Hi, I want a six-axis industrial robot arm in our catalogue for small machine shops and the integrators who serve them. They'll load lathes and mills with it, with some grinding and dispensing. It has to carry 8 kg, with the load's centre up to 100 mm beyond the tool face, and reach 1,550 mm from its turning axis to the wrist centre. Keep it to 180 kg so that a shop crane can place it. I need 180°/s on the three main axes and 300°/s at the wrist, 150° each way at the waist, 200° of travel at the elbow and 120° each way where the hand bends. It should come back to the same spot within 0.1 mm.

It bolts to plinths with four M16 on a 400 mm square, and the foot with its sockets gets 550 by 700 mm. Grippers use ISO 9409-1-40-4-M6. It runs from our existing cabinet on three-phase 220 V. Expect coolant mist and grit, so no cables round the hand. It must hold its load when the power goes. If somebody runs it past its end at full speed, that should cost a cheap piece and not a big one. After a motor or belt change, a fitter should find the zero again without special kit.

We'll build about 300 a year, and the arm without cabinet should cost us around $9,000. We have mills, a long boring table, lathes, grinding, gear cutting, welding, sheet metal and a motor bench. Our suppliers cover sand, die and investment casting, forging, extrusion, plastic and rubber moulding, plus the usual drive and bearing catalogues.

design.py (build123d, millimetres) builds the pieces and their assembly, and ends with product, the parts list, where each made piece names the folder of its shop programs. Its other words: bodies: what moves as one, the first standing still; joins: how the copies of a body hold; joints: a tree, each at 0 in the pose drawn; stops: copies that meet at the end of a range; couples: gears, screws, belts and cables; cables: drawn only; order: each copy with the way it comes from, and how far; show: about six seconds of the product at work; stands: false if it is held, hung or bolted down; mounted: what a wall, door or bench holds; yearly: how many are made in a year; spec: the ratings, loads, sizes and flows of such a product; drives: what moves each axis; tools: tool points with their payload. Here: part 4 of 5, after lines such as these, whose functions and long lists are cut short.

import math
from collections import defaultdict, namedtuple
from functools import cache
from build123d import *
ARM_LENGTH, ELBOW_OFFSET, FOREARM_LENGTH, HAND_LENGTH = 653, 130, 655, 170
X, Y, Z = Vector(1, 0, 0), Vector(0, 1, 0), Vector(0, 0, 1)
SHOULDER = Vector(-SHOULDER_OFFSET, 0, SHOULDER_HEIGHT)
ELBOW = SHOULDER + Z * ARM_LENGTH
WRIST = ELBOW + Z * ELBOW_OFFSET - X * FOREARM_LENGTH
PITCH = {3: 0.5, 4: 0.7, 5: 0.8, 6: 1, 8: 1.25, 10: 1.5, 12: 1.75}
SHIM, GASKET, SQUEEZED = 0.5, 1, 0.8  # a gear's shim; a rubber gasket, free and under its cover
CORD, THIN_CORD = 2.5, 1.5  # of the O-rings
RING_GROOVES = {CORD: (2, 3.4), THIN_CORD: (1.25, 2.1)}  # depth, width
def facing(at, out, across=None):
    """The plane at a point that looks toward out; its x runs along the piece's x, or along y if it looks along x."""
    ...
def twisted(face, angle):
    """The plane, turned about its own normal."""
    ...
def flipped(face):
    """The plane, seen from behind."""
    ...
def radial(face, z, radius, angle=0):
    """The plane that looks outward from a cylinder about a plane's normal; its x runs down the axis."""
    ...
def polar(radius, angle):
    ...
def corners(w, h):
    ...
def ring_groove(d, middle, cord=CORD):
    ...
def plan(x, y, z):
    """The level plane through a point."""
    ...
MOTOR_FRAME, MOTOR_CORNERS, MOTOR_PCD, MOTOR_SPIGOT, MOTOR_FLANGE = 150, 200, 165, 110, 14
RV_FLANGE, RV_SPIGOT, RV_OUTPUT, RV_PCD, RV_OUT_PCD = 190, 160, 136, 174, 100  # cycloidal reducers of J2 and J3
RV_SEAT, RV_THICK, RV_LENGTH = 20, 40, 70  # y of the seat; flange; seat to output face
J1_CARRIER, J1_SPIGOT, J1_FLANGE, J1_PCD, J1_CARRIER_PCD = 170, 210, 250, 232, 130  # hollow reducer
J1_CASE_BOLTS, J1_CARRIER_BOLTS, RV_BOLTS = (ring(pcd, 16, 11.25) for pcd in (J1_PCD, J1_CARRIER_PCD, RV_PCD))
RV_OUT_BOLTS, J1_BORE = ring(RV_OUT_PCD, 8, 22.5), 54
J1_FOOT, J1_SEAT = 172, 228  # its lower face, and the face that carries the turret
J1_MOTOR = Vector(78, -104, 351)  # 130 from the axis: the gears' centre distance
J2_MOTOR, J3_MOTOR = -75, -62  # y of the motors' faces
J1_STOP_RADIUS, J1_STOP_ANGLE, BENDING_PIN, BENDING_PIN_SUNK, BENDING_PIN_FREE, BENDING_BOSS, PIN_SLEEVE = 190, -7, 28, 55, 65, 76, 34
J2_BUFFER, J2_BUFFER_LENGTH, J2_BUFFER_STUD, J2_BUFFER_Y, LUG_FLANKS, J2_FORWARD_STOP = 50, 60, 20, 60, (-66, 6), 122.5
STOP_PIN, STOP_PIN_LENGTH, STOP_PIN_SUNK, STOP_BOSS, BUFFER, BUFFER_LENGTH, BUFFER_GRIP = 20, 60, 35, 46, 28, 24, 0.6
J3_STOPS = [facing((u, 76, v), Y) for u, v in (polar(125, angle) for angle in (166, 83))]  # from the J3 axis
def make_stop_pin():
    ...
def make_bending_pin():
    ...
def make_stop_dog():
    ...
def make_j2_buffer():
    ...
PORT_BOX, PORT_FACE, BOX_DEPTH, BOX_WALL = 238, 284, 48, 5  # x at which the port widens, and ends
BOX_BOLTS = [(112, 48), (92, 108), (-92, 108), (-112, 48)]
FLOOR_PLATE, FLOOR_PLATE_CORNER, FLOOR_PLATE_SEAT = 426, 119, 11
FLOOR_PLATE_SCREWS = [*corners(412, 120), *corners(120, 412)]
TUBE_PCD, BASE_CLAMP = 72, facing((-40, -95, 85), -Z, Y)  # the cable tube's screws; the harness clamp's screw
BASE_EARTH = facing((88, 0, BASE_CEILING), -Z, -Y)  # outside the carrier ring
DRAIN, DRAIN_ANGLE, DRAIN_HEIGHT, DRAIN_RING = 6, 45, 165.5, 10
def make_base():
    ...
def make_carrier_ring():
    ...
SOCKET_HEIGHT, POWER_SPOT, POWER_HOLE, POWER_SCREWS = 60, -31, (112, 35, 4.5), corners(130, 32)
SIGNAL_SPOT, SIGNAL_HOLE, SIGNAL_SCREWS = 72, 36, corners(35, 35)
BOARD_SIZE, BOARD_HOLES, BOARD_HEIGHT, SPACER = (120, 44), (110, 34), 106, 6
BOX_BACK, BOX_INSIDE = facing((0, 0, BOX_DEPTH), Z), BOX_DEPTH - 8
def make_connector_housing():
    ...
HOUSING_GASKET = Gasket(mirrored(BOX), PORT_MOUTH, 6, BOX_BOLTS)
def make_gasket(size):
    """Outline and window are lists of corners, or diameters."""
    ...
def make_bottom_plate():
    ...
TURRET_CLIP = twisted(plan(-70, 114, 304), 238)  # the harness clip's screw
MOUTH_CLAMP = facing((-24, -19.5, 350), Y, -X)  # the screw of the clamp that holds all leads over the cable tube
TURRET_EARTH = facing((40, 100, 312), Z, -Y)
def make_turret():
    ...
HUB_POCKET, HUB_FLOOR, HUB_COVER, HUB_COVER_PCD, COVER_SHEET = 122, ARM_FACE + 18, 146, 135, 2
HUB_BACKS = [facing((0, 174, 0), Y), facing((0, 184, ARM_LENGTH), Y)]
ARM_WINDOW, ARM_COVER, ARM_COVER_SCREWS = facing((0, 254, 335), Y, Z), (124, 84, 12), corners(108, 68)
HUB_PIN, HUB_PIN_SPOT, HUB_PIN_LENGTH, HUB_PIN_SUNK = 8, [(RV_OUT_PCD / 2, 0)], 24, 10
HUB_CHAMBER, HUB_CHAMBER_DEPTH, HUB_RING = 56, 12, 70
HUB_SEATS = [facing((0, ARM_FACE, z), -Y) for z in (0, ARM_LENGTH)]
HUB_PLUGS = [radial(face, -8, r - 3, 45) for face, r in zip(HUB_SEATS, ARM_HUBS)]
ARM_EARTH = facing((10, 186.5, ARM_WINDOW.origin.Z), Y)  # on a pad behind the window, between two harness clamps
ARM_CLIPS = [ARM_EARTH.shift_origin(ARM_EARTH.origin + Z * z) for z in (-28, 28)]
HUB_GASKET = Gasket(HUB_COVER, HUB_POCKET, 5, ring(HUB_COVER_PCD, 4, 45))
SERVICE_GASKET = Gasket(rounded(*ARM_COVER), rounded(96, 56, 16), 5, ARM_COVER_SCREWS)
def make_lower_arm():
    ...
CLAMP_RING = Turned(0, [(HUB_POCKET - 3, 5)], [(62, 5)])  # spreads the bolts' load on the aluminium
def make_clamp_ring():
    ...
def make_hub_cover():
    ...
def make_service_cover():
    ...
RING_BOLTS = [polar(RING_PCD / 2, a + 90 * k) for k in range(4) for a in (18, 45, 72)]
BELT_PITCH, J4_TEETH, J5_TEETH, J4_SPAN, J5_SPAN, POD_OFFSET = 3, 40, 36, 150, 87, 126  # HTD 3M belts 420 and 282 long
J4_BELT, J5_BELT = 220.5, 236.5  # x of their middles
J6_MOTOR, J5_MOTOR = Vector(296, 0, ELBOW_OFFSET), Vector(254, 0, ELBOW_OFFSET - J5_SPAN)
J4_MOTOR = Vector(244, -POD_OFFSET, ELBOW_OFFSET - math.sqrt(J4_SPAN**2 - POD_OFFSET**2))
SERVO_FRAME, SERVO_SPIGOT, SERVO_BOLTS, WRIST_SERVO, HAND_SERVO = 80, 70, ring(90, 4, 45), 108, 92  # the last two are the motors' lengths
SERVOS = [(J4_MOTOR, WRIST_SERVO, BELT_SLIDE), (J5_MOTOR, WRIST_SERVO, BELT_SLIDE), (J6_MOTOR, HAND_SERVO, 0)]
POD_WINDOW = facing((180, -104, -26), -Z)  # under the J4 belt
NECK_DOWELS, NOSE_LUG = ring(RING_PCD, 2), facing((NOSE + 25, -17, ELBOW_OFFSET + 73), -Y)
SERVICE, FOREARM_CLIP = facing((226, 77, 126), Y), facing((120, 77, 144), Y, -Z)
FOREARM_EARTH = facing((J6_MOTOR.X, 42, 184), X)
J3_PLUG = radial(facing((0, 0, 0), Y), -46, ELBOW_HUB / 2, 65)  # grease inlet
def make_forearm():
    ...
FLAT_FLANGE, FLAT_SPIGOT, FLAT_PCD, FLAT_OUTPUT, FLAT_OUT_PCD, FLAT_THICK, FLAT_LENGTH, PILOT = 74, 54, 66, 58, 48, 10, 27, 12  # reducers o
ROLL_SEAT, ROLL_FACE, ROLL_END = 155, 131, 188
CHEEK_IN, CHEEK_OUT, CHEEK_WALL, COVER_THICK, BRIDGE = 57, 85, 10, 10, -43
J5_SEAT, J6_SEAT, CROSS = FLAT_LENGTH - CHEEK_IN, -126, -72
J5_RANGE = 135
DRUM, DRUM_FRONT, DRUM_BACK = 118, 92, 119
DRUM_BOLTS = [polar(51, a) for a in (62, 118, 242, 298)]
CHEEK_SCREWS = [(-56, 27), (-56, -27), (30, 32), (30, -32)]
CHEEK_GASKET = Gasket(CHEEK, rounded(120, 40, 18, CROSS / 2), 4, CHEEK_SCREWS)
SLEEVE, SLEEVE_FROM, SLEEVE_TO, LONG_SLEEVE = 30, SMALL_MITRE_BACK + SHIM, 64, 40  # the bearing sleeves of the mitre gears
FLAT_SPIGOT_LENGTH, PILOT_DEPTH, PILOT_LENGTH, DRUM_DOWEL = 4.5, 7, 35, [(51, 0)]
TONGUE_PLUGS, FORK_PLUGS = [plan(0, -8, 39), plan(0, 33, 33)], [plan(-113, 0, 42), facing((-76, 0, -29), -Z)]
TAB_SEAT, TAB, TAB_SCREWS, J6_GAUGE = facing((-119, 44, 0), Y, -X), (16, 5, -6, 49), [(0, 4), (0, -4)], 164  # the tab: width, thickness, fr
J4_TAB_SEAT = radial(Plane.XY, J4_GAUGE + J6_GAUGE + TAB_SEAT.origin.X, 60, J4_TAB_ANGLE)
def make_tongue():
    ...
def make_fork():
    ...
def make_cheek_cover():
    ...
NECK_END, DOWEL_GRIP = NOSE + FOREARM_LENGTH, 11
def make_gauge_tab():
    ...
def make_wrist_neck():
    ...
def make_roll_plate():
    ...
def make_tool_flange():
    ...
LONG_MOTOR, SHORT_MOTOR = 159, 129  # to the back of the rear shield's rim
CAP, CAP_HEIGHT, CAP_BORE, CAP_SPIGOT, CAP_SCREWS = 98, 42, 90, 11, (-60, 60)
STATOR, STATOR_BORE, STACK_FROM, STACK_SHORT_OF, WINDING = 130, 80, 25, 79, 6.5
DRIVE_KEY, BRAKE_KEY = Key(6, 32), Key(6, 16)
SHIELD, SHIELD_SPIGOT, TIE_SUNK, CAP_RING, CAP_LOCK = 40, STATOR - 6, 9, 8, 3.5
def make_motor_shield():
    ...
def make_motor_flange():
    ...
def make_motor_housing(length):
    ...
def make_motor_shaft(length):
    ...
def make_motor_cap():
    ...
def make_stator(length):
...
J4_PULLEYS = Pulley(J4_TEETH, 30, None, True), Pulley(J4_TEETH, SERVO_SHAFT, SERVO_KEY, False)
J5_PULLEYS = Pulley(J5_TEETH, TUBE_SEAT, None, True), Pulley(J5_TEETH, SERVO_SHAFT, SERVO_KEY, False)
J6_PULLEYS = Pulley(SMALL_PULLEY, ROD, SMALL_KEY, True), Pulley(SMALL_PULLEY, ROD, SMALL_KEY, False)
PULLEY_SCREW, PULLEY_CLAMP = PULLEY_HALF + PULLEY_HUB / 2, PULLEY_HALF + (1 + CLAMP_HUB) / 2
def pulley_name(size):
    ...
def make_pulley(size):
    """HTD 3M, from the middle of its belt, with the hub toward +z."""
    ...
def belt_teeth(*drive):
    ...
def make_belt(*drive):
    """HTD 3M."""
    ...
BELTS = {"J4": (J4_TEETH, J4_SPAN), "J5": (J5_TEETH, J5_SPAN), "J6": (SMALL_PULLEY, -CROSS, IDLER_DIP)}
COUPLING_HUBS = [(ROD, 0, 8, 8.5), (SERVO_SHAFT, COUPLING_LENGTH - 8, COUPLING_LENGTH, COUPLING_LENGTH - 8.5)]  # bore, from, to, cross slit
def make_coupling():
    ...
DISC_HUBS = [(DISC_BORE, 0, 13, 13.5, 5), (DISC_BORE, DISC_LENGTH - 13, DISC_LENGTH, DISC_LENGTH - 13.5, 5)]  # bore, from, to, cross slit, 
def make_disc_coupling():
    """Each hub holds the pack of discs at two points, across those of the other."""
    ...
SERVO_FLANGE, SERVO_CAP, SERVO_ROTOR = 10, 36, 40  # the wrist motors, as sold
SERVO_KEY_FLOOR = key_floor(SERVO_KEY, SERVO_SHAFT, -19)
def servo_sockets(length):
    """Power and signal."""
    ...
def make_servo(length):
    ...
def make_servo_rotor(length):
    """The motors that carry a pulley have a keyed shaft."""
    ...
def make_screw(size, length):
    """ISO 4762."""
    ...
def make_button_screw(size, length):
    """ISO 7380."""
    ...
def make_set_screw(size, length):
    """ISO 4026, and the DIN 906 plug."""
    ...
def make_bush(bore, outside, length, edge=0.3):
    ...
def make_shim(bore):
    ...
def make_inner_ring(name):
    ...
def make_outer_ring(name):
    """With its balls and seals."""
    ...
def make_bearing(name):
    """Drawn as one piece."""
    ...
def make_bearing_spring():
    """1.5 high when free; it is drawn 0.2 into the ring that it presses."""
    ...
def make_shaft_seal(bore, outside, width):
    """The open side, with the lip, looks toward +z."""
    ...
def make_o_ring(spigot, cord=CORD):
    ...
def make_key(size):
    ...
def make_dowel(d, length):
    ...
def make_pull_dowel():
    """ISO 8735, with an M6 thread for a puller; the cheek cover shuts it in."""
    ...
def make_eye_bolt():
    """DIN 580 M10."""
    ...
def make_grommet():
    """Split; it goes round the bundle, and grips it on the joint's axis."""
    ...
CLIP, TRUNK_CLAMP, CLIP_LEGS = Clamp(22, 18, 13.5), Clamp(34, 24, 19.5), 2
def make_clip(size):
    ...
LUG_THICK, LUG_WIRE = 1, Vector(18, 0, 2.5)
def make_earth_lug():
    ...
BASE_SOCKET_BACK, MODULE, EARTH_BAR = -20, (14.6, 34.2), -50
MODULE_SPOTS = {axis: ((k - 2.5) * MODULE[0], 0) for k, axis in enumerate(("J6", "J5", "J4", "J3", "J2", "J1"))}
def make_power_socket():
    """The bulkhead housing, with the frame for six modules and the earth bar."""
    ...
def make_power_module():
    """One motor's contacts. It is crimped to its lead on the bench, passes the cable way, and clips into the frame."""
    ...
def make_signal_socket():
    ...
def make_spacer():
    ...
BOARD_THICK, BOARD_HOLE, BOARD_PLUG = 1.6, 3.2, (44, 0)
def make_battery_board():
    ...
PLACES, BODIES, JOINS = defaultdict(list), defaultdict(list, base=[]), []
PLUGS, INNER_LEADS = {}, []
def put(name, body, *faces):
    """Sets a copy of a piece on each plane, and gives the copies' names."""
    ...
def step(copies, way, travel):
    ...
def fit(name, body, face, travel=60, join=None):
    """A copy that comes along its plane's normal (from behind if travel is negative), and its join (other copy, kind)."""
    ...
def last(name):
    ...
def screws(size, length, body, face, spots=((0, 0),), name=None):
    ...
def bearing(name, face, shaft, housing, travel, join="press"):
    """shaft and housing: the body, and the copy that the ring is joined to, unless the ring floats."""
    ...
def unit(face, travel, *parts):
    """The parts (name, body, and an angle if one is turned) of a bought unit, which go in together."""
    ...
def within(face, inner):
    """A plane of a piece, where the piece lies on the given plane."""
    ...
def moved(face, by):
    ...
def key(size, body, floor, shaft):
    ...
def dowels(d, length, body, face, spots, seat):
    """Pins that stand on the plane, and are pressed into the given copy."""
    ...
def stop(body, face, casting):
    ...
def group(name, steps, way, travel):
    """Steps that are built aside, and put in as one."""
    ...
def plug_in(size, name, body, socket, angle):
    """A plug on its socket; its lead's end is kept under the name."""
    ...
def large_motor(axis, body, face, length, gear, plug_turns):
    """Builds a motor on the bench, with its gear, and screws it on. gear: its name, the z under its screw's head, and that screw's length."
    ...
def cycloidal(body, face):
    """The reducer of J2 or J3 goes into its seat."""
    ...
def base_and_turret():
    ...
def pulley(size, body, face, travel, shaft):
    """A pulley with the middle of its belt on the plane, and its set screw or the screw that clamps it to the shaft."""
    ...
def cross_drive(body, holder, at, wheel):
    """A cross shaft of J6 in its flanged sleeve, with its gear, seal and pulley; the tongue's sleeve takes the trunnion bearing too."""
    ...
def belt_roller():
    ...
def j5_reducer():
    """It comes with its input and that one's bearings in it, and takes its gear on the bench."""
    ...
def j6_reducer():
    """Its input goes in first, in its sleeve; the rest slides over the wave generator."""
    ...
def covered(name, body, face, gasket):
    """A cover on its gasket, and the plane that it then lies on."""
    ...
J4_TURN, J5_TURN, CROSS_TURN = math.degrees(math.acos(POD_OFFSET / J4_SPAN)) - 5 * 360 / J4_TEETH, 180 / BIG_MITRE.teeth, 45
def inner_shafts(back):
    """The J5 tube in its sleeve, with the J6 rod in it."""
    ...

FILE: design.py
def wrist():
    back, front, centre = facing(WRIST, X), facing(WRIST, -X), facing(WRIST, Z)
    roll, near, far, crossing = front.offset(-ROLL_SEAT), facing(WRIST, -Y), facing(WRIST, Y), WRIST + X * CROSS
    neck_tab = within(back, J4_TAB_SEAT)
    clamp = lambda bore, low, high, cross, size: screws(size, 20, "J4 shaft", within(back.offset(HUB_END), clamp_screw(bore, (low + high) / 2, size)))
    neck = [{"put": put("Wrist neck", "forearm", back)}, unit(roll, 40, ("J4 case", "forearm"), ("J4 output", "tongue"), ("J4 input", "J4 shaft")),
            screws(4, 20, "forearm", roll.offset(ROLL_THICK), ROLL_BOLTS), fit("J4 hub", "J4 shaft", back, 40), screws(3, 16, "J4 shaft", back.offset(HUB_SCREW_SEAT), ROLL_IN_BOLTS),
            fit("Disc coupling", "J4 shaft", back.offset(HUB_END), 40, ("J4 hub-1", "clamp")), clamp(*DISC_HUBS[0]),
            fit("J4 shaft", "J4 shaft", back, 40, ("Disc coupling-1", "clamp")), clamp(*DISC_HUBS[1]), bearing("6806", back.offset(J4_BEARING), ("J4 shaft", "J4 shaft-1"), ("forearm", None), 40),
            fit("Roll plate", "tongue", back, -20), screws(4, 12, "tongue", front.offset(-DRUM_BACK - 5), ROLL_OUT_BOLTS),
            *dowels(6, 20, "tongue", front.offset(-DRUM_BACK - 10), DRUM_DOWEL, "Roll plate-1"),
            fit("Gauge tab", "forearm", neck_tab, 10), screws(3, 12, "forearm", neck_tab.offset(TAB[1]), TAB_SCREWS)]
    tongue = [{"put": put("Tongue", "tongue", centre)}, *group("inner shafts", inner_shafts(back), X, 120), *j5_reducer()]
    cheek, tab = near.offset(CHEEK_IN + CHEEK_WALL), moved(TAB_SEAT, WRIST)
    hand = [fit("Fork", "fork", centre) | {"from": -X, "travel": 110}, fit("Pull dowel", "fork", near.offset(CHEEK_IN - PILOT_DEPTH), 40, ("Fork-1", "press")),
            screws(4, 16, "fork", cheek, FLAT_OUT_BOLTS), *cross_drive("first cross shaft", "tongue", WRIST, J6_PULLEYS[0]),
            *cross_drive("second cross shaft", "fork", crossing, J6_PULLEYS[1]),
            {"put": put("J6 belt", "fork", facing(crossing + Y * J6_BELT, Y)), "in_place": "wound"}, *belt_roller(),
            *j6_reducer(), fit("Tool flange", "flange", front, 20),
            screws(4, 16, "flange", front.offset(HAND_LENGTH - 7), FLAT_OUT_BOLTS), fit("Gauge tab", "fork", tab, 10), screws(3, 12, "fork", tab.offset(TAB[1]), TAB_SCREWS)]
    for face in (near.offset(CHEEK_OUT), far.offset(CHEEK_OUT)):
        cover, face = covered("Cheek cover", "fork", face, "Cheek gasket")
        hand += [*cover, screws(4, 10, "fork", face.offset(COVER_THICK - 7), CHEEK_SCREWS)]
    hand += [fit("Grease plug", body, moved(face, WRIST), 12) for body, faces in (("tongue", TONGUE_PLUGS), ("fork", FORK_PLUGS)) for face in faces]
    rear = lambda z: bearing("6704", back.offset(z), ("J5 shaft", None), ("J4 shaft", None), J5_END - z + 2)
    steps = [*neck, *group("tongue", tongue, -X, J6_END), screws(6, 20, "tongue", front.offset(9 - DRUM_BACK), DRUM_BOLTS),
             rear(J5_REAR[0]), fit("J5 spacer", "J5 shaft", back.offset(J5_REAR[0] + 4), 120), rear(J5_REAR[1]), fit("J5 collar", "J5 shaft", back.offset(J5_REAR[1] + 4), 30), *hand]
    bolted = front.offset(10 - NECK_END)
    ring_screws = screws(6, 20, "forearm", bolted, RING_BOLTS)["put"]  # each comes in from the side, behind the hand
    return [*dowels(6, 20, "forearm", front.offset(-NECK_END - 10), NECK_DOWELS, "Forearm-1"), *group("wrist", steps, -X, J6_END),
            *[{"put": [copy], "path": [X * -50, bolted.from_local_coords((*spot, 0)) - bolted.origin]} for copy, spot in zip(ring_screws, RING_BOLTS)]]


def wrist_motors():
    """Each belt is hung on its flanged pulley while its motor is still off; the motor's plain pulley then slides into it."""
    belt_plane = lambda x, toward=None: facing(ELBOW + Vector(x, 0, ELBOW_OFFSET), X, toward)
    belt = lambda axis, x, motor: {"put": put(f"{axis} belt", "forearm", belt_plane(x, Vector(0, motor.Y, motor.Z - ELBOW_OFFSET))), "in_place": "wound"}
    coupling = facing(WRIST + X * COUPLING_START, X)
    clamp = lambda bore, low, high, cross: screws(3, 12, "J6 shaft", within(coupling, clamp_screw(bore, (low + high) / 2)))
    steps = [*pulley(J4_PULLEYS[0], "J4 shaft", flipped(twisted(belt_plane(J4_BELT), J4_TURN)), -100, "J4 shaft-1"), belt("J4", J4_BELT, J4_MOTOR),
             *pulley(J5_PULLEYS[0], "J5 shaft", belt_plane(J5_BELT), 80, "J5 shaft-1"), belt("J5", J5_BELT, J5_MOTOR)]
    words = [("J4", J4_BELT, J4_PULLEYS[1], "J4 rotor", J4_TURN, -45), ("J5", J5_BELT, J5_PULLEYS[1], "J5 rotor", 0, 0), ("J6", None, None, "J6 shaft", 0, 0)]
    for (at, length, slide), (axis, belt_x, wheel, rotor, shaft_turn, plug_turn) in zip(SERVOS, words):
        face, name = facing(ELBOW + at, X), "Wrist motor" if length == WRIST_SERVO else "Hand motor"
        motor, shaft, flange = unit(face, 50, (name, "forearm"), (f"{name} rotor", rotor, shaft_turn)), last(f"{name} rotor"), face.offset(SERVO_FLANGE)
        if wheel:
            turned = twisted(face, shaft_turn)
            steps += group(f"{axis} motor", [motor, key(SERVO_KEY, rotor, within(turned, SERVO_KEY_FLOOR), shaft), *pulley(wheel, rotor, turned.offset(belt_x - at.X), -30, shaft)], X, 50)
        else:
            steps += group(f"{axis} motor", [motor, fit("Coupling", rotor, coupling, -30, (shaft, "clamp")), clamp(*COUPLING_HUBS[1])], X, 50)
        steps += [step(put("Washer M5", "forearm", *[within(flange, plan(*spot, 0)) for spot in SERVO_BOLTS]), X, 20), screws(5, 20, "forearm", flange.offset(1), SERVO_BOLTS)]
        steps += [plug_in(M12, f"{axis} {use}", "forearm", within(face, socket), plug_turn) for use, socket in zip(("power", "signal"), servo_sockets(length))]
    JOINS.append(["Coupling-1", "J6 shaft-1", "clamp"])
    return [*steps, clamp(*COUPLING_HUBS[0])]


def arm_and_forearm():
    def bolted(at):
        hub = facing(at + Y * HUB_FLOOR, Y)
        return [fit("Clamp ring", "lower arm", hub, 90), screws(12, 40, "lower arm", hub.offset(CLAMP_RING.outside[0][1]), RV_OUT_BOLTS)]

    arm = [{"put": put("Lower arm", "lower arm", facing(SHOULDER, Z))}, *[fit("Grease plug", "lower arm", moved(face, SHOULDER), 12) for face in HUB_PLUGS],
           *[fit("Hub O-ring", "lower arm", moved(face, SHOULDER).offset(-RING_GROOVES[CORD][0] / 2), 20) for face in HUB_SEATS]]
    steps = [*group("lower arm", arm, Y, 80), *bolted(SHOULDER)]
    forearm = [{"put": put("Forearm", "forearm", facing(ELBOW, Z))}, *cycloidal("forearm", facing(ELBOW + Y * RV_SEAT, Y)),
               *[s for face in J3_STOPS for s in stop("forearm", moved(face, ELBOW), "Forearm-1")]]
    steps += [*group("forearm", forearm, -Y, 60), *bolted(ELBOW),
              *large_motor("J3", "forearm", facing(ELBOW + Y * J3_MOTOR, -Y), SHORT_MOTOR, ["Input gear", J3_MOTOR - RV_INPUT_END, 100], (-20, -60)),
              fit("Grease plug", "forearm", moved(J3_PLUG, ELBOW), 12)]
    return [*steps, *wrist(), *wrist_motors()]


PORT_PLANE = facing((PORT_FACE, 0, 0), X)
BOX_PLANE = PORT_PLANE.offset(SQUEEZED)
BOARD_PLANE = flipped(within(BOX_PLANE, plan(0, BOARD_HEIGHT, BOX_INSIDE - 2 - SPACER)))
POWER_PLANE, SIGNAL_PLANE = (within(BOX_PLANE, plan(u, SOCKET_HEIGHT, BOX_DEPTH - 2)) for u in (POWER_SPOT, SIGNAL_SPOT))
CLIPS = {"base": ("base", BASE_CLAMP, TRUNK_CLAMP), "mouth": ("turret", MOUTH_CLAMP, TRUNK_CLAMP), "turret": ("turret", TURRET_CLIP, CLIP),
         "arm, low": ("lower arm", moved(ARM_CLIPS[0], SHOULDER), CLIP), "arm, high": ("lower arm", moved(ARM_CLIPS[1], SHOULDER), CLIP), "forearm": ("forearm", moved(FOREARM_CLIP, ELBOW), CLIP)}
EARTH_STUDS = {"base": BASE_EARTH, "turret": TURRET_EARTH, "lower arm": moved(ARM_EARTH, SHOULDER), "forearm": moved(FOREARM_EARTH, ELBOW)}


def covers():
    steps = []
    for body, face, size in CLIPS.values():
        steps += [fit(f"Harness clamp {size.bore}", body, face, {"base": 130, "lower arm": 80}.get(body, 20)), screws(5, 10, body, face.offset(CLIP_LEGS))]
    for body, face in EARTH_STUDS.items():
        past_window = {"path": [Y * 30, Vector(-10, 30, 0), Vector(-10, 80, 0)]} if body == "lower arm" else {}
        steps += [fit("Earth lug", body, face, 30) | past_window, screws(5, 10, body, face.offset(LUG_THICK), name="Earth screw")]
        PLUGS[f"{body} earth"] = (body, face.from_local_coords(LUG_WIRE), -face.x_dir)
    for face in (moved(back, SHOULDER) for back in HUB_BACKS):
        cover, face = covered("Hub cover", "lower arm", face, "Hub gasket")
        steps += [*cover, screws(5, 10, "lower arm", face.offset(COVER_SHEET), HUB_GASKET.spots), fit("Grommet", "lower arm", face, 10, (last("Hub cover"), "snap"))]
    for body, face in (("lower arm", moved(ARM_WINDOW, SHOULDER)), ("forearm", moved(SERVICE, ELBOW)), ("forearm", moved(POD_WINDOW, ELBOW))):
        cover, face = covered("Service cover", body, face, "Service gasket")
        steps += [*cover, screws(5, 10, body, face.offset(COVER_SHEET), ARM_COVER_SCREWS)]
    box = [{"put": put("Connector housing", "base", BOX_PLANE)}, screws(3, 6, "base", BOARD_PLANE.offset(-SPACER), corners(*BOARD_HOLES), "Spacer"),
           fit("Battery board", "base", BOARD_PLANE), screws(3, 6, "base", BOARD_PLANE.offset(BOARD_THICK), corners(*BOARD_HOLES)),
           fit("Base power socket", "base", POWER_PLANE, 30), screws(4, 12, "base", POWER_PLANE.offset(4), POWER_SCREWS),
           *[fit("Power module", "base", within(POWER_PLANE, plan(*spot, 0)), -30, ("Base power socket-1", "snap")) for spot in MODULE_SPOTS.values()],
           fit("Base signal socket", "base", SIGNAL_PLANE, 30), screws(3, 10, "base", SIGNAL_PLANE.offset(3), SIGNAL_SCREWS)]
    floor = facing((0, 0, FLOOR_PLATE_SEAT), -Z)
    return [*steps, fit("Housing gasket", "base", PORT_PLANE, 20), *group("connector housing", box, X, 20), screws(6, 50, "base", BOX_PLANE.offset(BOX_DEPTH - 8), BOX_BOLTS),
            fit("Bottom plate", "base", floor, 20), screws(5, 10, "base", floor.offset(COVER_SHEET), FLOOR_PLATE_SCREWS)]


ORDER = [*base_and_turret(), *arm_and_forearm(), *covers()]


# ================================================================ harness
def clip_points(name, sign=1):
    """Where a trunk enters and leaves a clamp."""
    body, face, size = CLIPS[name]
    return [(body, face.from_local_coords((-size.reach, v * sign, size.height)), face.y_dir * -sign) for v in (6, -6)]


def on(body, origin, *points):
    """Points (x, y, z) of a cable's way, each with its direction if that is fixed."""
    return [(body, Vector(origin) + p[:3], Vector(p[3]).normalized() if len(p) > 3 else None) for p in points]


# The trunk rises through J1, enters the lower arm on the J2 axis and leaves it on the J3 axis. It is clamped on both sides of each joint, and grommets hold it on the axes.
# Its leads are robot cable, rated for 360 degrees of twist a metre each way; the braided sleeve round them is left out
# Behind the sockets it lies in a loop, so that the connector housing can be drawn off.
TRUNK_IN_BASE = [*on("base", (0, 0, 0), (222, 0, 64, -X), (160, 60, 62, Y), (102, 118, 62, -X), (44, 60, 62, -Y), (42, -44, 65, -Y)), *clip_points("base"),
                 *on("base", (0, 0, 0), (-116, -58, 64, Y), (-60, 0, 72, (1, 0, 0.15)), (0, 0, 136, Z), (0, 0, 150, Z)), *clip_points("mouth", -1)]
TRUNK_TO_ARM = [*on("turret", (0, 0, 0), (3, 48, 398, (0.1, 1, 0)), (-8, 94, 360, (-0.5, 0.45, -0.75))), *clip_points("turret"),
                *on("turret", (0, 0, 0), (-150, 186, 328, (-0.65, 0.65, 0.35)), (-205, 236, 400, (-0.35, 0.2, 1))),
                *on("lower arm", SHOULDER, (0, 186, 0, -Y), (0, 177, 0, -Y), (0, 141, 36, Z), (0, 150, 105), (-4, 184, 205))]
TRUNK_TO_FOREARM = [*clip_points("arm, low"), *clip_points("arm, high"), *on("lower arm", SHOULDER, (-4, 182, 455), (0, 153, 555), (0, 147, 613, Z), (0, 183, ARM_LENGTH, Y), (0, 194, ARM_LENGTH, Y)),
                    *on("forearm", ELBOW, (-42, 238, 20, (-0.9, 0.15, 0.4)), (-118, 183, 83, (-0.35, -0.8, 0.35)), (-82, 100, 134, (0.7, -0.45, 0.4)), (40, 89, 172, X)), *clip_points("forearm"),
                    *on("forearm", ELBOW, (162, 96, 144 + CLIP.reach, (1, 0.1, 0)))]
EARTH = "green and yellow plastic"
# The leads for the arm: diameter, and place in their bundle (radius, angle).
ARM_LEADS = {"J3 power": (8, 0, 0), "J3 signal": (5, 7.2, 0), "J4 power": (6, 7.2, 53), "J4 signal": (5, 7.2, 103), "J5 power": (6, 7.2, 154), "J5 signal": (5, 7.2, 206),
             "J6 power": (6, 7.2, 257), "J6 signal": (5, 7.2, 309), "lower arm earth": (3, 9.4, 24), "forearm earth": (3, 9.4, 335)}
# Each lead's own way from the trunk to its plug or lug.
BRANCHES = {
    "J1 power": on("turret", (0, 0, 0), (26, -7, 391), (77, 2, 404)),
    "J1 signal": on("turret", (0, 0, 0), (29, 3, 377), (90, 20, 382), (112, 14, 432)),
    "J2 power": on("turret", (0, 0, 0), (-26, -24, 395), (-63, -77, 403), (-113, -99, 424)),
    "J2 signal": on("turret", (0, 0, 0), (-25, -12, 381), (-42, -50, 387), (-76, -96, 396), (-108, -150, 430)),
    "turret earth": on("turret", (0, 0, 0), (16, -16, 374), (32, 4, 368), (40, 44, 326)),
    "J3 power": on("forearm", ELBOW, (205, 94, 120, -Z), (190, 84, -5), (160, 20, -62), (105, -40, -84)),
    "J3 signal": on("forearm", ELBOW, (196, 102, 120, -Z), (180, 92, -10), (150, 20, -78), (100, -70, -112)),
    "J4 power": on("forearm", ELBOW, (222, 96, 120), (246, 88, 30), (266, 36, -16), (282, -44, -18)),
    "J4 signal": on("forearm", ELBOW, (228, 104, 120), (254, 96, 32), (270, 38, -7), (274, -40, -4), (290, -66, 16)),
    "J5 power": on("forearm", ELBOW, (226, 94, 140), (262, 84, 62)),
    "J5 signal": on("forearm", ELBOW, (234, 92, 146), (268, 86, 84)),
    "J6 power": on("forearm", ELBOW, (230, 94, 156), (290, 87, 126)),
    "J6 signal": on("forearm", ELBOW, (232, 98, 170), (288, 90, 150)),
    "lower arm earth": on("lower arm", SHOULDER, (22, 202, 270), (44, 194, 315)),
    "forearm earth": on("forearm", ELBOW, (235, 92, 182), (286, 88, 184)),
}
EARTH_SPOTS = {f"{body} earth": (EARTH_BAR, 7 * k - 10.5) for k, body in enumerate(list(EARTH_STUDS)[::-1])}


def with_directions(points):
    """Where no direction is fixed, a cable heads from the point before to the point after."""
    near = lambda k: points[min(max(k, 0), len(points) - 1)][1]
    return [(body, at, way or (near(k + 1) - near(k - 1)).normalized()) for k, (body, at, way) in enumerate(points)]


def cable(d, points, finish):
    return {"d": d, "finish": finish, "through": [[body, at, way] for body, at, way in with_directions(points)]}

def beside(trunk, u, v):
    """The points of a lead that lies at (u, v) from a trunk's middle in the cable tube, from there on and without twist."""
    points, before, across = [], Z, X
    for body, at, way in trunk:
        across = (across - (before + way) * across.dot(way) / (1 + before.dot(way))).normalized()
        points.append((body, at + across * u + way.cross(across) * v, way))
        before = way
    return points


def pins(name):
    """Where a lead ends on the back of its socket."""
    axis, use = name.rsplit(" ", 1)
    spot = EARTH_SPOTS[name] if use == "earth" else MODULE_SPOTS[axis] if use == "power" else polar(10, 60 * int(axis[1]))
    return ("base", (SIGNAL_PLANE if use == "signal" else POWER_PLANE).from_local_coords((*spot, BASE_SOCKET_BACK)), -X)


def lead(name):
    """A lead from its pins in the base, along its place in the trunk, to its plug or lug."""
    d, *place = (TURRET_LEADS | ARM_LEADS)[name]
    (u, v), (du, dv) = polar(*place), polar(*ARM_BUNDLE[1:]) if name in ARM_LEADS else (0, 0)
    points = beside(TRUNK_IN_BASE[::-1], u + du, v + dv)[::-1]
    if name in ARM_LEADS:
        points += beside(with_directions(TRUNK_TO_ARM + TRUNK_TO_FOREARM), u, v)[:len(TRUNK_TO_ARM) if PLUGS[name][0] == "lower arm" else None]
    return cable(d, [pins(name), *points, *BRANCHES[name], PLUGS[name]], EARTH if "earth" in name else "black rubber")


BATTERY_LEAD = [("base", BOARD_PLANE.from_local_coords((*BOARD_PLUG, BOARD_THICK + 6)), -X), *on("base", (PORT_FACE, 0, 0), (4, 58, 86, (0, 0.4, -1))),
                ("base", SIGNAL_PLANE.from_local_coords((0, 0, BASE_SOCKET_BACK)), X)]
EARTH_LEAD = [pins("base earth"), *on("base", (0, 0, 0), (262, -70, 84), (170, -62, 84), (126, -56, 96), (98, -56, 134)), PLUGS["base earth"]]


def copies(name, piece):
    return [place * piece for place in PLACES[name]]


# ================================================================ the parts list
ORANGE, BLACK, CAST, BAR = "#d9682b paint", "black paint", "aluminium A356", "aluminium 6061-T6"
GEAR_STEEL, SHAFT_STEEL, MILD_STEEL = "alloy steel 42CrMo4", "steel C45", "structural steel S355"
MADE = {"Base": (CAST, BLACK), "Connector housing": (CAST, BLACK), "Bottom plate": ("aluminium 5052-H32", BLACK), "Battery board": ("FR4", "green"),
        **dict.fromkeys(("Turret", "Lower arm", "Forearm", "Tongue", "Fork", "Cheek cover"), (CAST, ORANGE)),
        **dict.fromkeys(("Hub cover", "Service cover"), ("aluminium 5052-H32", ORANGE)), **dict.fromkeys(("Wrist neck", "Roll plate", "Motor flange"), (BAR, ORANGE)),
        **dict.fromkeys(("Motor housing long", "Motor housing short", "Motor shield", "Motor cap"), (BAR, BLACK)),
        **dict.fromkeys(("Cheek gasket", "Hub gasket", "Service gasket", "Housing gasket"), ("rubber NBR", "black rubber")),
        **dict.fromkeys(("Centre gear", "Pinion"), (GEAR_STEEL, "steel")), **dict.fromkeys(("Tool flange", "Stop dog"), (SHAFT_STEEL, "blackened steel")),
        "Bending pin": (MILD_STEEL, "blackened steel"), "Stop pin": (MILD_STEEL, "steel"), "Gauge tab": (BAR, ORANGE),
        **dict.fromkeys(("Motor shaft long", "Motor shaft short", "Cable tube", "J4 hub", "J4 shaft", "J5 shaft", "J5 spacer", "J5 collar", "J6 shaft", "Cross shaft", "Long sleeve", "Cross sleeve",
                         "Trunnion sleeve", "Input sleeve", "Eccentric", "Clamp ring", "Carrier ring"), (SHAFT_STEEL, "steel"))}
PAINTED_SCREWS = ("M3x16", "M4x10", "M4x20", "M5x10", "M6x20", "M8x30", "M8x60")


def bought(name, material, finish, grams, *threads, **more):
    return {"bought": name, "material": material, "finish": finish, "grams": grams, **({"threads": [t for some in threads for t in some]} if threads else {}), **more}


def thread(d, face, low, high, spots=((0, 0),), male=False, pitch=0):
    return [{"male": male, "d": d, "pitch": pitch or PITCH[d], "from": face.from_local_coords((*spot, high)), "to": face.from_local_coords((*spot, low))} for spot in spots]


def standard(name):
    """Screws, pins, keys, shims, bearings and O-rings, by their names."""
    kind, _, size = name.rpartition(" ")
    if kind.endswith("O-ring"):
        cord = CORD if kind == "O-ring" else THIN_CORD
        return {"bought": f"ORING {ring_groove(int(size), 0, cord)[0]:g}x{cord}", "material": "rubber NBR"}
    if kind.endswith("ring") and size in ("MR128", "6704", "6806", "6809", "6812"):
        return {"bought": f"sealed thin-section ball bearing {size}", "material": "bearing steel", "finish": "steel"}
    if kind.endswith("ring") or kind == "Roller":
        return {"bought": f"BEARING {size}"}
    if kind == "Key":
        width, length = map(int, size.split("x"))
        return bought(f"parallel key DIN6885 A {width} x {width} x {length}, steel C45", SHAFT_STEEL, "steel", round(0.0075 * width**2 * length, 2))
    if kind == "Shim":
        return {"bought": f"steel shim ring {size} x {SHIMS[int(size)]}, picked from 0.3 to 0.7 thick", "material": "spring steel", "finish": "steel"}
    code = {"Screw": "ISO4762", "Set screw": "ISO4026", "Dowel": "ISO2338", "Washer": "ISO7089"}[kind]
    return {"bought": f"{code} {size}", "finish": ORANGE if size in PAINTED_SCREWS else "blackened steel"}


def clamp_thread(bore, z, size=3):
    return thread(size, clamp_screw(bore, z, size), -4 * size - 0.5, -size - 1.5)


def parts_list():
    flat, steel = Plane.XY, "alloy steel"
    j1, rv = f"hollow cycloidal reducer 250, {J1_RATIO} to 1, 980 N m", f"two-stage cycloidal reducer 190, {RV_RATIO} to 1, 784 N m, with input gear"
    roll = f"strain wave reducer, hollow unit 25, {J4_RATIO} to 1, 39 N m"
    brake, encoder = "spring-applied holding brake 12 N m with solenoid coil 24 V 25 W, bore 22, 103 x 49.8", "absolute optical encoder kit 58, 17 bit, multi-turn, 5 V"
    modular = "rectangular modular connector, size 24 B, with earth bar and six modules of 3 pins 40 A and 4 pins 10 A, 690 V"
    pieces = {name: {"folder": name.lower().replace(" ", "_"), "material": material, "finish": finish} for name, (material, finish) in MADE.items()}
    pieces |= {
        "J1 case": bought(j1, steel, BLACK, 6200), "J1 carrier": bought(j1, steel, BLACK, 7400, thread(10, flat, J1_FOOT + 19, J1_FOOT, J1_CARRIER_BOLTS)),
        "J1 input sleeve": bought(j1, steel, "steel", 1400, thread(5, flat, SLEEVE_TOP - 10, SLEEVE_TOP, GEAR_BOLTS)),
        "Cycloidal case": bought(rv, steel, ORANGE, 3300), "Cycloidal output": bought(rv, steel, "steel", 6000, thread(12, flat, RV_LENGTH - 21, RV_LENGTH, RV_OUT_BOLTS)),
        "Input gear": bought(rv, steel, "steel", 490), "Input gear long": bought(rv, steel, "steel", 515),
        "J4 case": bought(roll, steel, ORANGE, 1400), "J4 output": bought(roll, steel, "steel", 420, thread(4, flat, ROLL_LENGTH - 7, ROLL_LENGTH, ROLL_OUT_BOLTS)),
        "J4 input": bought(roll, steel, "steel", 160, thread(3, flat, ROLL_BACK + 5, ROLL_BACK, ROLL_IN_BOLTS)),
        "Bearing spring": bought("disc spring for ball bearings, 51.5 x 35.5 x 0.6, 135 N", "spring steel", "blackened steel", 5, flexible=True),
        "Brake": bought(brake, "steel, with a potted copper coil", "zinc steel", 1700), "Brake disc": bought(brake, "steel hub, aluminium disc with linings", "black linings", 144),
        "Screw M5x60": {"bought": "ISO7380 M5x60", "finish": "blackened steel"},
        "Encoder": bought(encoder, "PBT-GF30", "black plastic", 70), "Encoder disc": bought(encoder, "aluminium and glass", "aluminium", 12, thread(3, ENCODER_LOCK, 0, 3)),
        "Coupling": bought("beam coupling 30 x 30 with clamp hubs, bores 8 and 14, 5 N m", "aluminium 7075", "aluminium", 45,
                           *[clamp_thread(bore, (low + high) / 2) for bore, low, high, cross in COUPLING_HUBS]),
        "Disc coupling": bought(f"single-disc coupling {DISC_COUPLING} x {DISC_LENGTH} with clamp hubs, bores {DISC_BORE}, 25 N m, 10000 rpm", "aluminium 7075", "aluminium", 210,
                                *[clamp_thread(bore, (low + high) / 2, size) for bore, low, high, cross, size in DISC_HUBS]),
        "Sleeve seal": bought("rotary shaft seal 20 x 30 x 7, type A, fkm", "rubber FKM", "black rubber", 6), "Cross seal": bought("rotary shaft seal 10 x 22 x 7, type A, fkm", "rubber FKM", "black rubber", 4),
        "Drain O-ring": {"bought": f"ORING {DRAIN_RING - 2 * THIN_CORD:g}x{THIN_CORD}", "material": "rubber NBR"},
        "Hub O-ring": {"bought": f"ORING {HUB_RING - 2 * CORD:g}x{CORD}", "material": "rubber NBR"},
        **{name: bought(f"polyurethane buffer sleeve {pin - BUFFER_GRIP:g} x {outside} x {BUFFER_LENGTH}, 90 Shore A", "rubber", "#d9682b plastic", 9)
           for name, pin, outside in (("Stop buffer", STOP_PIN, BUFFER), ("Pin sleeve", BENDING_PIN, PIN_SLEEVE))},
        "J2 buffer": bought(f"polyurethane stop buffer {J2_BUFFER} x {J2_BUFFER_LENGTH} on a steel plate with an M10 stud, 90 Shore A, 700 J in 27 mm", "rubber", "#d9682b plastic", 180,
                            thread(10, flat, -J2_BUFFER_STUD, 0, male=True)),
        "Pull dowel": bought(f"hardened dowel pin {PILOT} m6 x {PILOT_LENGTH} with a thread to pull it, steel, ISO 8735", "bearing steel 100Cr6", "steel", 28),
        "Tube liner": bought(f"slit PTFE tube {TUBE_BORE} x {LINER_BORE} with flared ends", "PTFE", "white plastic", 70, flexible=True),
        "Harness boot": bought("split rubber cable entry for a 52 mm hole, pierced for its leads", "rubber NBR", "black rubber", 22),
        "Motor seal": bought("rotary shaft seal 25 x 40 x 7, type A, fkm", "rubber FKM", "black rubber", 12), "Tube seal": bought("rotary shaft seal 45 x 62 x 8, type A, nbr", "rubber NBR", "black rubber", 24),
        "Drive key": bought("parallel key DIN6885 A 6 x 6 x 32, steel C45", SHAFT_STEEL, "steel", 8.7), "Brake key": bought("parallel key DIN6885 A 6 x 6 x 16, steel C45", SHAFT_STEEL, "steel", 4.2),
        "Rod guide": bought("rubber bearing sleeve 12 x 14.2 x 5.5", "rubber NBR", "black rubber", 0.3),
        "Eye bolt": bought("eye bolt DIN580 M10, 230 kg, steel C15E", "forged steel C15E", ORANGE, 93, thread(10, flat, -17, 0, male=True)),
        "Grease plug": bought("screw plug DIN906 M8x1, steel, hexagon socket 4", "mild steel S235", ORANGE, 2.5, thread(8, flat, -8, 0, male=True, pitch=1)),
        "Grommet": bought("split rubber grommet for a 40 mm hole, 40 x 22, 2 mm panel", "rubber", "black rubber", 14, flexible=True),
        **{f"Harness clamp {size.bore}": bought(f"cushioned cable clamp, bore {size.bore}, for one M5 screw", "zinc steel", "zinc steel", size.bore / 2) for size in (CLIP, TRUNK_CLAMP)},
        "Earth lug": bought("crimped ring terminal for M5, 4 mm2", "copper", "nickel", 1.5), "Earth screw": {"bought": "ISO4762 M5x10", "finish": "zinc steel"},
        "Spacer": bought("brass board pillar, 6 high, with M3 stud and thread", "brass", "brass", 1.4, thread(3, flat, -6, 0, male=True), thread(3, flat, SPACER - 5, SPACER)),
        "Base power socket": bought(modular, "aluminium", "black paint", 260), "Power module": bought(modular, "PC with silver-plated contacts", "grey plastic", 25),
        "Base signal socket": bought("flanged round connector, 37 pins, 60 V, 3 A", "aluminium", "black paint", 80)}
    j5 = f"strain wave reducer, sealed high-torque flat unit 17 with input shaft in two ball bearings, {J5_RATIO} to 1, 29 N m"
    for axis, name, shaft in (("J5", j5, 50), ("J6", f"strain wave reducer, flat unit 17 with input shaft, {J6_RATIO} to 1, 16 N m", 70)):
        pieces |= {f"{axis} case": bought(name, steel, ORANGE, 240), f"{axis} input": bought(name, steel, "steel", shaft),
                   f"{axis} output": bought(name, steel, ORANGE, 330, thread(4, flat, FLAT_LENGTH - 8, FLAT_LENGTH, FLAT_OUT_BOLTS))}
    for size, *weights in (("6900", 3, 7), ("688", 1, 3)):
        pieces |= {f"J5 {part} ring {size}": bought(j5, "bearing steel", "steel", grams) for part, grams in zip(("inner", "outer"), weights)}
    for kind, length, torque, stator, rotor in (("long", LONG_MOTOR, 8, 3300, 1700), ("short", SHORT_MOTOR, 4, 1800, 850)):
        name = f"frameless servo motor {STATOR} x {length - STACK_SHORT_OF - STACK_FROM}, {torque} N m, 0.8 N m/A, 4100 rpm, 220 V, with thermal protector"
        pieces |= {f"Stator {kind}": bought(name, "laminated steel and potted copper", "copper", stator), f"Rotor {kind}": bought(name, "steel with neodymium magnets", "nickel", rotor)}
    for piece, length, watts, torque, case, rotor in (("Wrist motor", WRIST_SERVO, 400, 1.27, 1700, 500), ("Hand motor", HAND_SERVO, 200, 0.64, 1350, 350)):
        name = f"AC servo motor {SERVO_FRAME} frame, {watts} W, 220 V, {torque} N m, 5000 rpm, with 24 V brake, thermal protector and absolute encoder"
        sockets = [thread(M12.barrel, face, 3, M12.high, male=True, pitch=1) for face in servo_sockets(length)]
        pieces |= {piece: bought(name, "aluminium, steel and copper", BLACK, case, *sockets), f"{piece} rotor": bought(name, "steel", "steel", rotor)}
    power, signal = "8 pins, 630 V, four for 30 A and four for 7 A", "A-coded, 8 pins, 30 V, 2 A"
    for size, rating, grams in ((M23, power, 60), (M12, signal, 20)):
        pieces[f"Socket M{size.barrel}"] = bought(f"round connector M{size.barrel}, panel socket, {rating}", "zinc", "black plastic", grams,
                                                  thread(size.neck, flat, -size.deep, 0, male=True, pitch=size.pitch), thread(size.barrel, flat, 3, size.high, male=True, pitch=1))
    for use, size, rating, grams in (("Power", M23, power, 90), ("Power", M12, "M-coded, 6 pins, 630 V, 8 A", 30), ("Signal", M12, signal, 30)):
        pieces[f"{use} plug M{size.barrel}"] = bought(f"round connector M{size.barrel}, keyed angled plug, {rating}", "zinc", "black plastic", grams, thread(size.barrel, flat, size.high, 4, pitch=1))
    for size, grams in ((BIG_MITRE, 50), (SHORT_MITRE, 42), (SMALL_MITRE, 18)):
        pieces[mitre_name(size)] = bought(f"mitre gear, module {size.module}, {size.teeth} teeth, bore {size.bore} with keyway, hardened", "case-hardening steel 16MnCr5", "steel", grams,
                                          thread(size.screw, radial(flat, size.screw_at, 0), size.bore / 2, size.hub / 2))
    for size, grams in zip(J4_PULLEYS + J5_PULLEYS + J6_PULLEYS, (34, 35, 36, 28, 14, 13)):
        kind = f"{'flanged' if size.flanged else 'no flanges'}, bore {size.bore} with {'keyway' if size.key else 'clamp hub'}"
        screw = thread(4, radial(flat, PULLEY_SCREW, 0), size.bore / 2, size.bore / 2 + 4) if size.key else clamp_thread(size.bore, PULLEY_CLAMP)
        pieces[pulley_name(size)] = bought(f"timing pulley HTD 3M, {size.teeth} teeth, 9 mm belt, {kind}", "aluminium 6061", "aluminium", grams, screw)
    for axis, loop in BELTS.items():
        teeth = belt_teeth(*loop)
        pieces[f"{axis} belt"] = bought(f"timing belt round-tooth 3 mm, 9 wide, endless, {teeth * BELT_PITCH} long, {teeth} teeth", "rubber", "black rubber", 0.06 * teeth, flexible=True)
    return pieces | {name: standard(name) for name in PLACES if name not in pieces}


def hinge(name, parent, at, axis, moves=None, span=None):
    return {"name": name, "type": "hinge", "on": parent, "moves": moves or name, "at": at, "axis": axis, **({"range": span} if span else {})}


def geared(follows, drive, ratio, follower, driver, **more):
    return {"follows": follows, "drive": drive, "ratio": ratio, "between": [follower, driver], **more}


def belted(follows, drive, follower, driver, belt):
    return {"follows": follows, "drive": drive, "ratio": 1, "between": [follower, driver], "belt": belt}


def drive(joint, fixed, moving, rated, peak, speed, **more):
    return {"joint": joint, "by": [fixed, moving], "rated": rated, "peak": peak, "speed": speed, "brake": True, **more}


if __name__ == "__main__":
    assembly = Compound(children=[
        *copies("Base", make_base()),  # Base
        *copies("Turret", make_turret()),  # Turret
        *copies("Lower arm", make_lower_arm()),  # Lower arm
        *copies("Forearm", make_forearm()),  # Forearm
        *copies("Wrist neck", make_wrist_neck()),  # Wrist neck
        *copies("Roll plate", make_roll_plate()),  # Roll plate
        *copies("Tongue", make_tongue()),  # Tongue
        *copies("Fork", make_fork()),  # Fork
        *copies("Cheek cover", make_cheek_cover()),  # Cheek cover
        *copies("Tool flange", make_tool_flange()),  # Tool flange
        *copies("Gauge tab", make_gauge_tab()),  # Gauge tab
        *copies("Connector housing", make_connector_housing()),  # Connector housing
        *copies("J1 case", make_j1_case()),  # J1 case
        *copies("J1 carrier", make_j1_carrier()),  # J1 carrier
        *copies("J1 input sleeve", make_j1_sleeve()),  # J1 input sleeve
        *copies("Centre gear", make_centre_gear()),  # Centre gear
        *copies("Tube seal", make_shaft_seal(TUBE, 62, 8)),  # Tube seal
        *copies("Cable tube", make_cable_tube()),  # Cable tube
        *copies("Tube liner", make_tube_liner()),  # Tube liner
        *copies("Harness boot", make_harness_boot()),  # Harness boot
        *copies("Stop pin", make_stop_pin()),  # Stop pin
        *copies("Stop buffer", make_bush(STOP_PIN - BUFFER_GRIP, BUFFER, BUFFER_LENGTH)),  # Stop buffer
        *copies("Stop dog", make_stop_dog()),  # Stop dog
        *copies("Bending pin", make_bending_pin()),  # Bending pin
        *copies("Pin sleeve", make_bush(BENDING_PIN - BUFFER_GRIP, PIN_SLEEVE, BUFFER_LENGTH)),  # Pin sleeve
        *copies("J2 buffer", make_j2_buffer()),  # J2 buffer
        *copies("Cycloidal case", make_rv_case()),  # Cycloidal case
        *copies("Cycloidal output", make_rv_output()),  # Cycloidal output
        *copies("Motor housing long", make_motor_housing(LONG_MOTOR)),  # Motor housing long
        *copies("Motor shield", make_motor_shield()),  # Motor shield
        *copies("Motor shaft long", make_motor_shaft(LONG_MOTOR)),  # Motor shaft long
        *copies("Rotor long", make_rotor(LONG_MOTOR)),  # Rotor long
        *copies("Brake key", make_key(BRAKE_KEY)),  # Brake key
        *copies("Brake", make_brake()),  # Brake
        *copies("Brake disc", make_brake_disc()),  # Brake disc
        *copies("Stator long", make_stator(LONG_MOTOR)),  # Stator long
        *copies("Bearing spring", make_bearing_spring()),  # Bearing spring
        *copies("Motor flange", make_motor_flange()),  # Motor flange
        *copies("Motor seal", make_shaft_seal(25, 40, 7)),  # Motor seal
        *copies("Encoder", make_encoder()),  # Encoder
        *copies("Encoder disc", make_encoder_disc()),  # Encoder disc
        *copies("Socket M23", make_socket(M23)),  # Socket M23
        *copies("Socket M12", make_socket(M12)),  # Socket M12
        *copies("Motor cap", make_motor_cap()),  # Motor cap
        *copies("Drive key", make_key(DRIVE_KEY)),  # Drive key
        *copies("Pinion", make_pinion()),  # Pinion
        *copies("Power plug M23", make_plug(M23)),  # Power plug M23
        *copies("Signal plug M12", make_plug(M12)),  # Signal plug M12
        *copies("Input gear long", make_rv_input(J2_MOTOR)),  # Input gear long
        *copies("Input gear", make_rv_input(J3_MOTOR)),  # Input gear
        *copies("Eye bolt", make_eye_bolt()),  # Eye bolt
        *copies("Grease plug", make_set_screw(8, 8)),  # Grease plug
        *copies("Clamp ring", make_clamp_ring()),  # Clamp ring
        *copies("Carrier ring", make_carrier_ring()),  # Carrier ring
        *copies("Motor housing short", make_motor_housing(SHORT_MOTOR)),  # Motor housing short
        *copies("Motor shaft short", make_motor_shaft(SHORT_MOTOR)),  # Motor shaft short
        *copies("Rotor short", make_rotor(SHORT_MOTOR)),  # Rotor short
        *copies("Stator short", make_stator(SHORT_MOTOR)),  # Stator short
        *copies("J4 hub", make_j4_hub()),  # J4 hub
        *copies("Disc coupling", make_disc_coupling()),  # Disc coupling
        *copies("J4 shaft", make_j4_shaft()),  # J4 shaft
        *copies("J4 case", make_roll_case()),  # J4 case
        *copies("J4 output", make_roll_output()),  # J4 output
        *copies("J4 input", make_roll_input()),  # J4 input
        *copies("J5 shaft", make_j5_shaft()),  # J5 shaft
        *copies("J5 spacer", make_j5_spacer(SPACER_LENGTH)),  # J5 spacer
        *copies("J5 collar", make_j5_spacer(COLLAR_LENGTH)),  # J5 collar
        *copies("Long sleeve", make_long_sleeve()),  # Long sleeve
        *copies("Sleeve seal", make_shaft_seal(TUBE_SEAT, 30, 7)),  # Sleeve seal
        *copies("J6 shaft", make_j6_shaft()),  # J6 shaft
        *copies("Rod guide", make_rod_guide()),  # Rod guide
        *copies("Shim 8", make_shim(ROD)),  # Shim 8
        *copies("Shim 10", make_shim(INPUT_SHAFT)),  # Shim 10
        *copies("Shim 20", make_shim(TUBE_SEAT)),  # Shim 20
        *copies("Key 2x8", make_key(SMALL_KEY)),  # Key 2x8
        *copies("Key 3x8", make_key(MITRE_KEY)),  # Key 3x8
        *copies("Key 5x16", make_key(SERVO_KEY)),  # Key 5x16
        *copies("Mitre gear 24", make_mitre_gear(BIG_MITRE)),  # Mitre gear 24
        *copies("Short mitre gear 24", make_mitre_gear(SHORT_MITRE)),  # Short mitre gear 24
        *copies("Mitre gear 20", make_mitre_gear(SMALL_MITRE)),  # Mitre gear 20
        *copies("J5 case", make_flat_case((19, J5_BEARINGS["6900"]), (22, 3))),  # J5 case
        *copies("J5 output", make_flat_output((29, WAVE_END + 1), (16, J5_BEARINGS["688"] + 5), (13, J5_BEARINGS["688"] + 5.5))),  # J5 output
        *copies("J5 input", make_j5_input()),  # J5 input
        *copies("J5 inner ring 6900", make_inner_ring("6900")),  # J5 inner ring 6900
        *copies("J5 outer ring 6900", make_outer_ring("6900")),  # J5 outer ring 6900
        *copies("J5 inner ring 688", make_inner_ring("688")),  # J5 inner ring 688
        *copies("J5 outer ring 688", make_outer_ring("688")),  # J5 outer ring 688
        *copies("Trunnion sleeve", make_trunnion_sleeve()),  # Trunnion sleeve
        *copies("Input sleeve", make_input_sleeve()),  # Input sleeve
        *copies("Cross sleeve", make_cross_sleeve()),  # Cross sleeve
        *copies("Cross shaft", make_cross_shaft()),  # Cross shaft
        *copies("Cross seal", make_shaft_seal(10, 22, 7)),  # Cross seal
        *copies("Pulley 24 bore 8", make_pulley(J6_PULLEYS[0])),  # Pulley 24 bore 8
        *copies("Plain pulley 24 bore 8", make_pulley(J6_PULLEYS[1])),  # Plain pulley 24 bore 8
        *copies("Eccentric", make_eccentric()),  # Eccentric
        *copies("Roller 6801", make_bearing("6801")),  # Roller 6801
        *copies("J6 belt", make_belt(*BELTS["J6"])),  # J6 belt
        *copies("J6 case", make_flat_case((29, 3))),  # J6 case
        *copies("J6 output", make_flat_output((29, WAVE_END + 1))),  # J6 output
        *copies("J6 input", make_j6_input()),  # J6 input
        *copies("Pulley 40 bore 30", make_pulley(J4_PULLEYS[0])),  # Pulley 40 bore 30
        *copies("Pulley 36 bore 20", make_pulley(J5_PULLEYS[0])),  # Pulley 36 bore 20
        *copies("Coupling", make_coupling()),  # Coupling
        *copies("Wrist motor", make_servo(WRIST_SERVO)),  # Wrist motor
        *copies("Wrist motor rotor", make_servo_rotor(WRIST_SERVO)),  # Wrist motor rotor
        *copies("Plain pulley 40 bore 14", make_pulley(J4_PULLEYS[1])),  # Plain pulley 40 bore 14
        *copies("Plain pulley 36 bore 14", make_pulley(J5_PULLEYS[1])),  # Plain pulley 36 bore 14
        *copies("J4 belt", make_belt(*BELTS["J4"])),  # J4 belt
        *copies("Power plug M12", make_plug(M12)),  # Power plug M12
        *copies("J5 belt", make_belt(*BELTS["J5"])),  # J5 belt
        *copies("Hand motor", make_servo(HAND_SERVO)),  # Hand motor
        *copies("Hand motor rotor", make_servo_rotor(HAND_SERVO)),  # Hand motor rotor
        *copies("Hub cover", make_hub_cover()),  # Hub cover
        *copies("Grommet", make_grommet()),  # Grommet
        *copies("Service cover", make_service_cover()),  # Service cover
        *copies("Cheek gasket", make_gasket(CHEEK_GASKET)),  # Cheek gasket
        *copies("Hub gasket", make_gasket(HUB_GASKET)),  # Hub gasket
        *copies("Service gasket", make_gasket(SERVICE_GASKET)),  # Service gasket
        *copies("Housing gasket", make_gasket(HOUSING_GASKET)),  # Housing gasket
        *copies("Harness clamp 34", make_clip(TRUNK_CLAMP)),  # Harness clamp 34
        *copies("Harness clamp 22", make_clip(CLIP)),  # Harness clamp 22
        *copies("Earth lug", make_earth_lug()),  # Earth lug
        *copies("Earth screw", make_screw(5, 10)),  # Earth screw
        *copies("Spacer", make_spacer()),  # Spacer
        *copies("Battery board", make_battery_board()),  # Battery board
        *copies("Base power socket", make_power_socket()),  # Base power socket
        *copies("Power module", make_power_module()),  # Power module
        *copies("Base signal socket", make_signal_socket()),  # Base signal socket
        *copies("Bottom plate", make_bottom_plate()),  # Bottom plate
        *copies("Dowel 8x24", make_dowel(HUB_PIN, HUB_PIN_LENGTH)),  # Dowel 8x24
        *copies("Dowel 6x12", make_dowel(6, 12)),  # Dowel 6x12
        *copies("Dowel 6x20", make_dowel(6, 20)),  # Dowel 6x20
        *copies("Pull dowel", make_pull_dowel()),  # Pull dowel
        *copies("Washer M5", make_bush(5.3, 10, 1, 0)),  # Washer M5
        *copies("Inner ring MR128", make_inner_ring("MR128")),  # Inner ring MR128
        *copies("Inner ring 608", make_inner_ring("608")),  # Inner ring 608
        *copies("Inner ring 688", make_inner_ring("688")),  # Inner ring 688
        *copies("Inner ring 6203", make_inner_ring("6203")),  # Inner ring 6203
        *copies("Inner ring 6205", make_inner_ring("6205")),  # Inner ring 6205
        *copies("Inner ring 6704", make_inner_ring("6704")),  # Inner ring 6704
        *copies("Inner ring 6804", make_inner_ring("6804")),  # Inner ring 6804
        *copies("Inner ring 6806", make_inner_ring("6806")),  # Inner ring 6806
        *copies("Inner ring 6812", make_inner_ring("6812")),  # Inner ring 6812
        *copies("Inner ring 6809", make_inner_ring("6809")),  # Inner ring 6809
        *copies("Inner ring 6900", make_inner_ring("6900")),  # Inner ring 6900
        *copies("O-ring 54", make_o_ring(J1_BORE)),  # O-ring 54
        *copies("O-ring 110", make_o_ring(MOTOR_SPIGOT)),  # O-ring 110
        *copies("O-ring 160", make_o_ring(RV_SPIGOT)),  # O-ring 160
        *copies("O-ring 210", make_o_ring(J1_SPIGOT)),  # O-ring 210
        *copies("Drain O-ring", make_o_ring(DRAIN_RING - 0.5, THIN_CORD)),  # Drain O-ring
        *copies("Hub O-ring", make_o_ring(HUB_RING - 1)),  # Hub O-ring
        *copies("Thin O-ring 30", make_o_ring(SLEEVE, THIN_CORD)),  # Thin O-ring 30
        *copies("Thin O-ring 40", make_o_ring(LONG_SLEEVE, THIN_CORD)),  # Thin O-ring 40
        *copies("Thin O-ring 54", make_o_ring(FLAT_SPIGOT, THIN_CORD)),  # Thin O-ring 54
        *copies("Thin O-ring 90", make_o_ring(CAP_BORE, THIN_CORD)),  # Thin O-ring 90
        *copies("Thin O-ring 124", make_o_ring(SHIELD_SPIGOT, THIN_CORD)),  # Thin O-ring 124
        *copies("Outer ring MR128", make_outer_ring("MR128")),  # Outer ring MR128
        *copies("Outer ring 608", make_outer_ring("608")),  # Outer ring 608
        *copies("Outer ring 688", make_outer_ring("688")),  # Outer ring 688
        *copies("Outer ring 6203", make_outer_ring("6203")),  # Outer ring 6203
        *copies("Outer ring 6205", make_outer_ring("6205")),  # Outer ring 6205
        *copies("Outer ring 6704", make_outer_ring("6704")),  # Outer ring 6704
        *copies("Outer ring 6804", make_outer_ring("6804")),  # Outer ring 6804
        *copies("Outer ring 6806", make_outer_ring("6806")),  # Outer ring 6806
        *copies("Outer ring 6812", make_outer_ring("6812")),  # Outer ring 6812
        *copies("Outer ring 6809", make_outer_ring("6809")),  # Outer ring 6809
        *copies("Outer ring 6900", make_outer_ring("6900")),  # Outer ring 6900

        *copies("Screw M3x6", make_screw(3, 6)),  # Screw M3x6
        *copies("Screw M3x8", make_screw(3, 8)),  # Screw M3x8
        *copies("Screw M3x10", make_screw(3, 10)),  # Screw M3x10
        *copies("Screw M3x12", make_screw(3, 12)),  # Screw M3x12
        *copies("Screw M3x16", make_screw(3, 16)),  # Screw M3x16
        *copies("Screw M3x20", make_screw(3, 20)),  # Screw M3x20
        *copies("Screw M4x10", make_screw(4, 10)),  # Screw M4x10
        *copies("Screw M4x12", make_screw(4, 12)),  # Screw M4x12
        *copies("Screw M4x16", make_screw(4, 16)),  # Screw M4x16
        *copies("Screw M4x20", make_screw(4, 20)),  # Screw M4x20
        *copies("Screw M5x10", make_screw(5, 10)),  # Screw M5x10
        *copies("Screw M5x12", make_screw(5, 12)),  # Screw M5x12
        *copies("Screw M5x20", make_screw(5, 20)),  # Screw M5x20
        *copies("Screw M5x25", make_screw(5, 25)),  # Screw M5x25
        *copies("Screw M5x60", make_button_screw(5, 60)),  # Screw M5x60
        *copies("Screw M5x90", make_screw(5, 90)),  # Screw M5x90
        *copies("Screw M5x120", make_screw(5, 120)),  # Screw M5x120
        *copies("Screw M6x20", make_screw(6, 20)),  # Screw M6x20
        *copies("Screw M6x50", make_screw(6, 50)),  # Screw M6x50
        *copies("Screw M8x30", make_screw(8, 30)),  # Screw M8x30
        *copies("Screw M8x40", make_screw(8, 40)),  # Screw M8x40
        *copies("Screw M8x60", make_screw(8, 60)),  # Screw M8x60
        *copies("Screw M8x100", make_screw(8, 100)),  # Screw M8x100
        *copies("Screw M8x110", make_screw(8, 110)),  # Screw M8x110
        *copies("Screw M10x30", make_screw(10, 30)),  # Screw M10x30
        *copies("Screw M10x35", make_screw(10, 35)),  # Screw M10x35
        *copies("Screw M12x40", make_screw(12, 40)),  # Screw M12x40
        *copies("Set screw M3x3", make_set_screw(3, 3)),  # Set screw M3x3
        *copies("Set screw M4x4", make_set_screw(4, 4)),  # Set screw M4x4
        *copies("Set screw M8x20", make_set_screw(8, 20)),  # Set screw M8x20
    ])

product = {
    "name": "Six-axis industrial robot arm, 8 kg, 1,550 mm",
    "yearly": 300,
    "pieces": parts_list(),
    "bodies": BODIES,
    # Glue is retaining compound. Cap screws are class 12.9; they and the set screws go in with thread locker, which is not listed
    "joins": JOINS,
    "joints": [
        hinge("J1", "base", (0, 0, J1_FOOT), Z, "turret", [-170, 170]),
        hinge("J2", "turret", SHOULDER + Y * RV_SEAT, -Y, "lower arm", [-85, 120]),
        hinge("J3", "lower arm", ELBOW + Y * RV_SEAT, -Y, "forearm", [-150, 68]),
        hinge("J4", "forearm", WRIST + X * ROLL_SEAT, X, "tongue", [-180, 180]),
        hinge("J5", "tongue", WRIST, -Y, "fork", [-J5_RANGE, J5_RANGE]),
        hinge("J6", "fork", WRIST + X * J6_SEAT, -X, "flange", [-360, 360]),
        hinge("centre gear", "turret", (0, 0, GEAR_LOW), Z), hinge("J1 rotor", "turret", J1_MOTOR, Z),
        hinge("J2 rotor", "turret", SHOULDER + Y * J2_MOTOR, -Y), hinge("J3 rotor", "forearm", ELBOW + Y * J3_MOTOR, -Y),
        hinge("J4 shaft", "forearm", WRIST + X * ROLL_END, X), hinge("J4 rotor", "forearm", ELBOW + J4_MOTOR, X),
        hinge("J5 input", "tongue", WRIST + Y * J5_SEAT, -Y), hinge("J5 shaft", "tongue", WRIST + X * DRUM_FRONT, X), hinge("J5 rotor", "forearm", ELBOW + J5_MOTOR, X),
        hinge("J6 input", "fork", WRIST + X * J6_SEAT, -X), hinge("second cross shaft", "fork", WRIST + X * CROSS + Y * SLEEVE_FROM, Y),
        hinge("first cross shaft", "tongue", WRIST + Y * SLEEVE_FROM, Y), hinge("J6 shaft", "tongue", WRIST + X * DRUM_FRONT, X)],
    # The ranges are the controller's; the hard stops lie just past them.
    "stops": [{"joint": joint, "at": at, "between": between} for joint, at, *between in (
        ("J1", -171.5, "Stop dog-1", "Pin sleeve-1"), ("J1", 171.5, "Stop dog-1", "Pin sleeve-1"),
        ("J2", -87.9, "Lower arm-1", "J2 buffer-2"), ("J2", J2_FORWARD_STOP, "Lower arm-1", "J2 buffer-1"),
        ("J3", -152.6, "Lower arm-1", "Stop buffer-2"), ("J3", 68.6, "Lower arm-1", "Stop buffer-1"))],
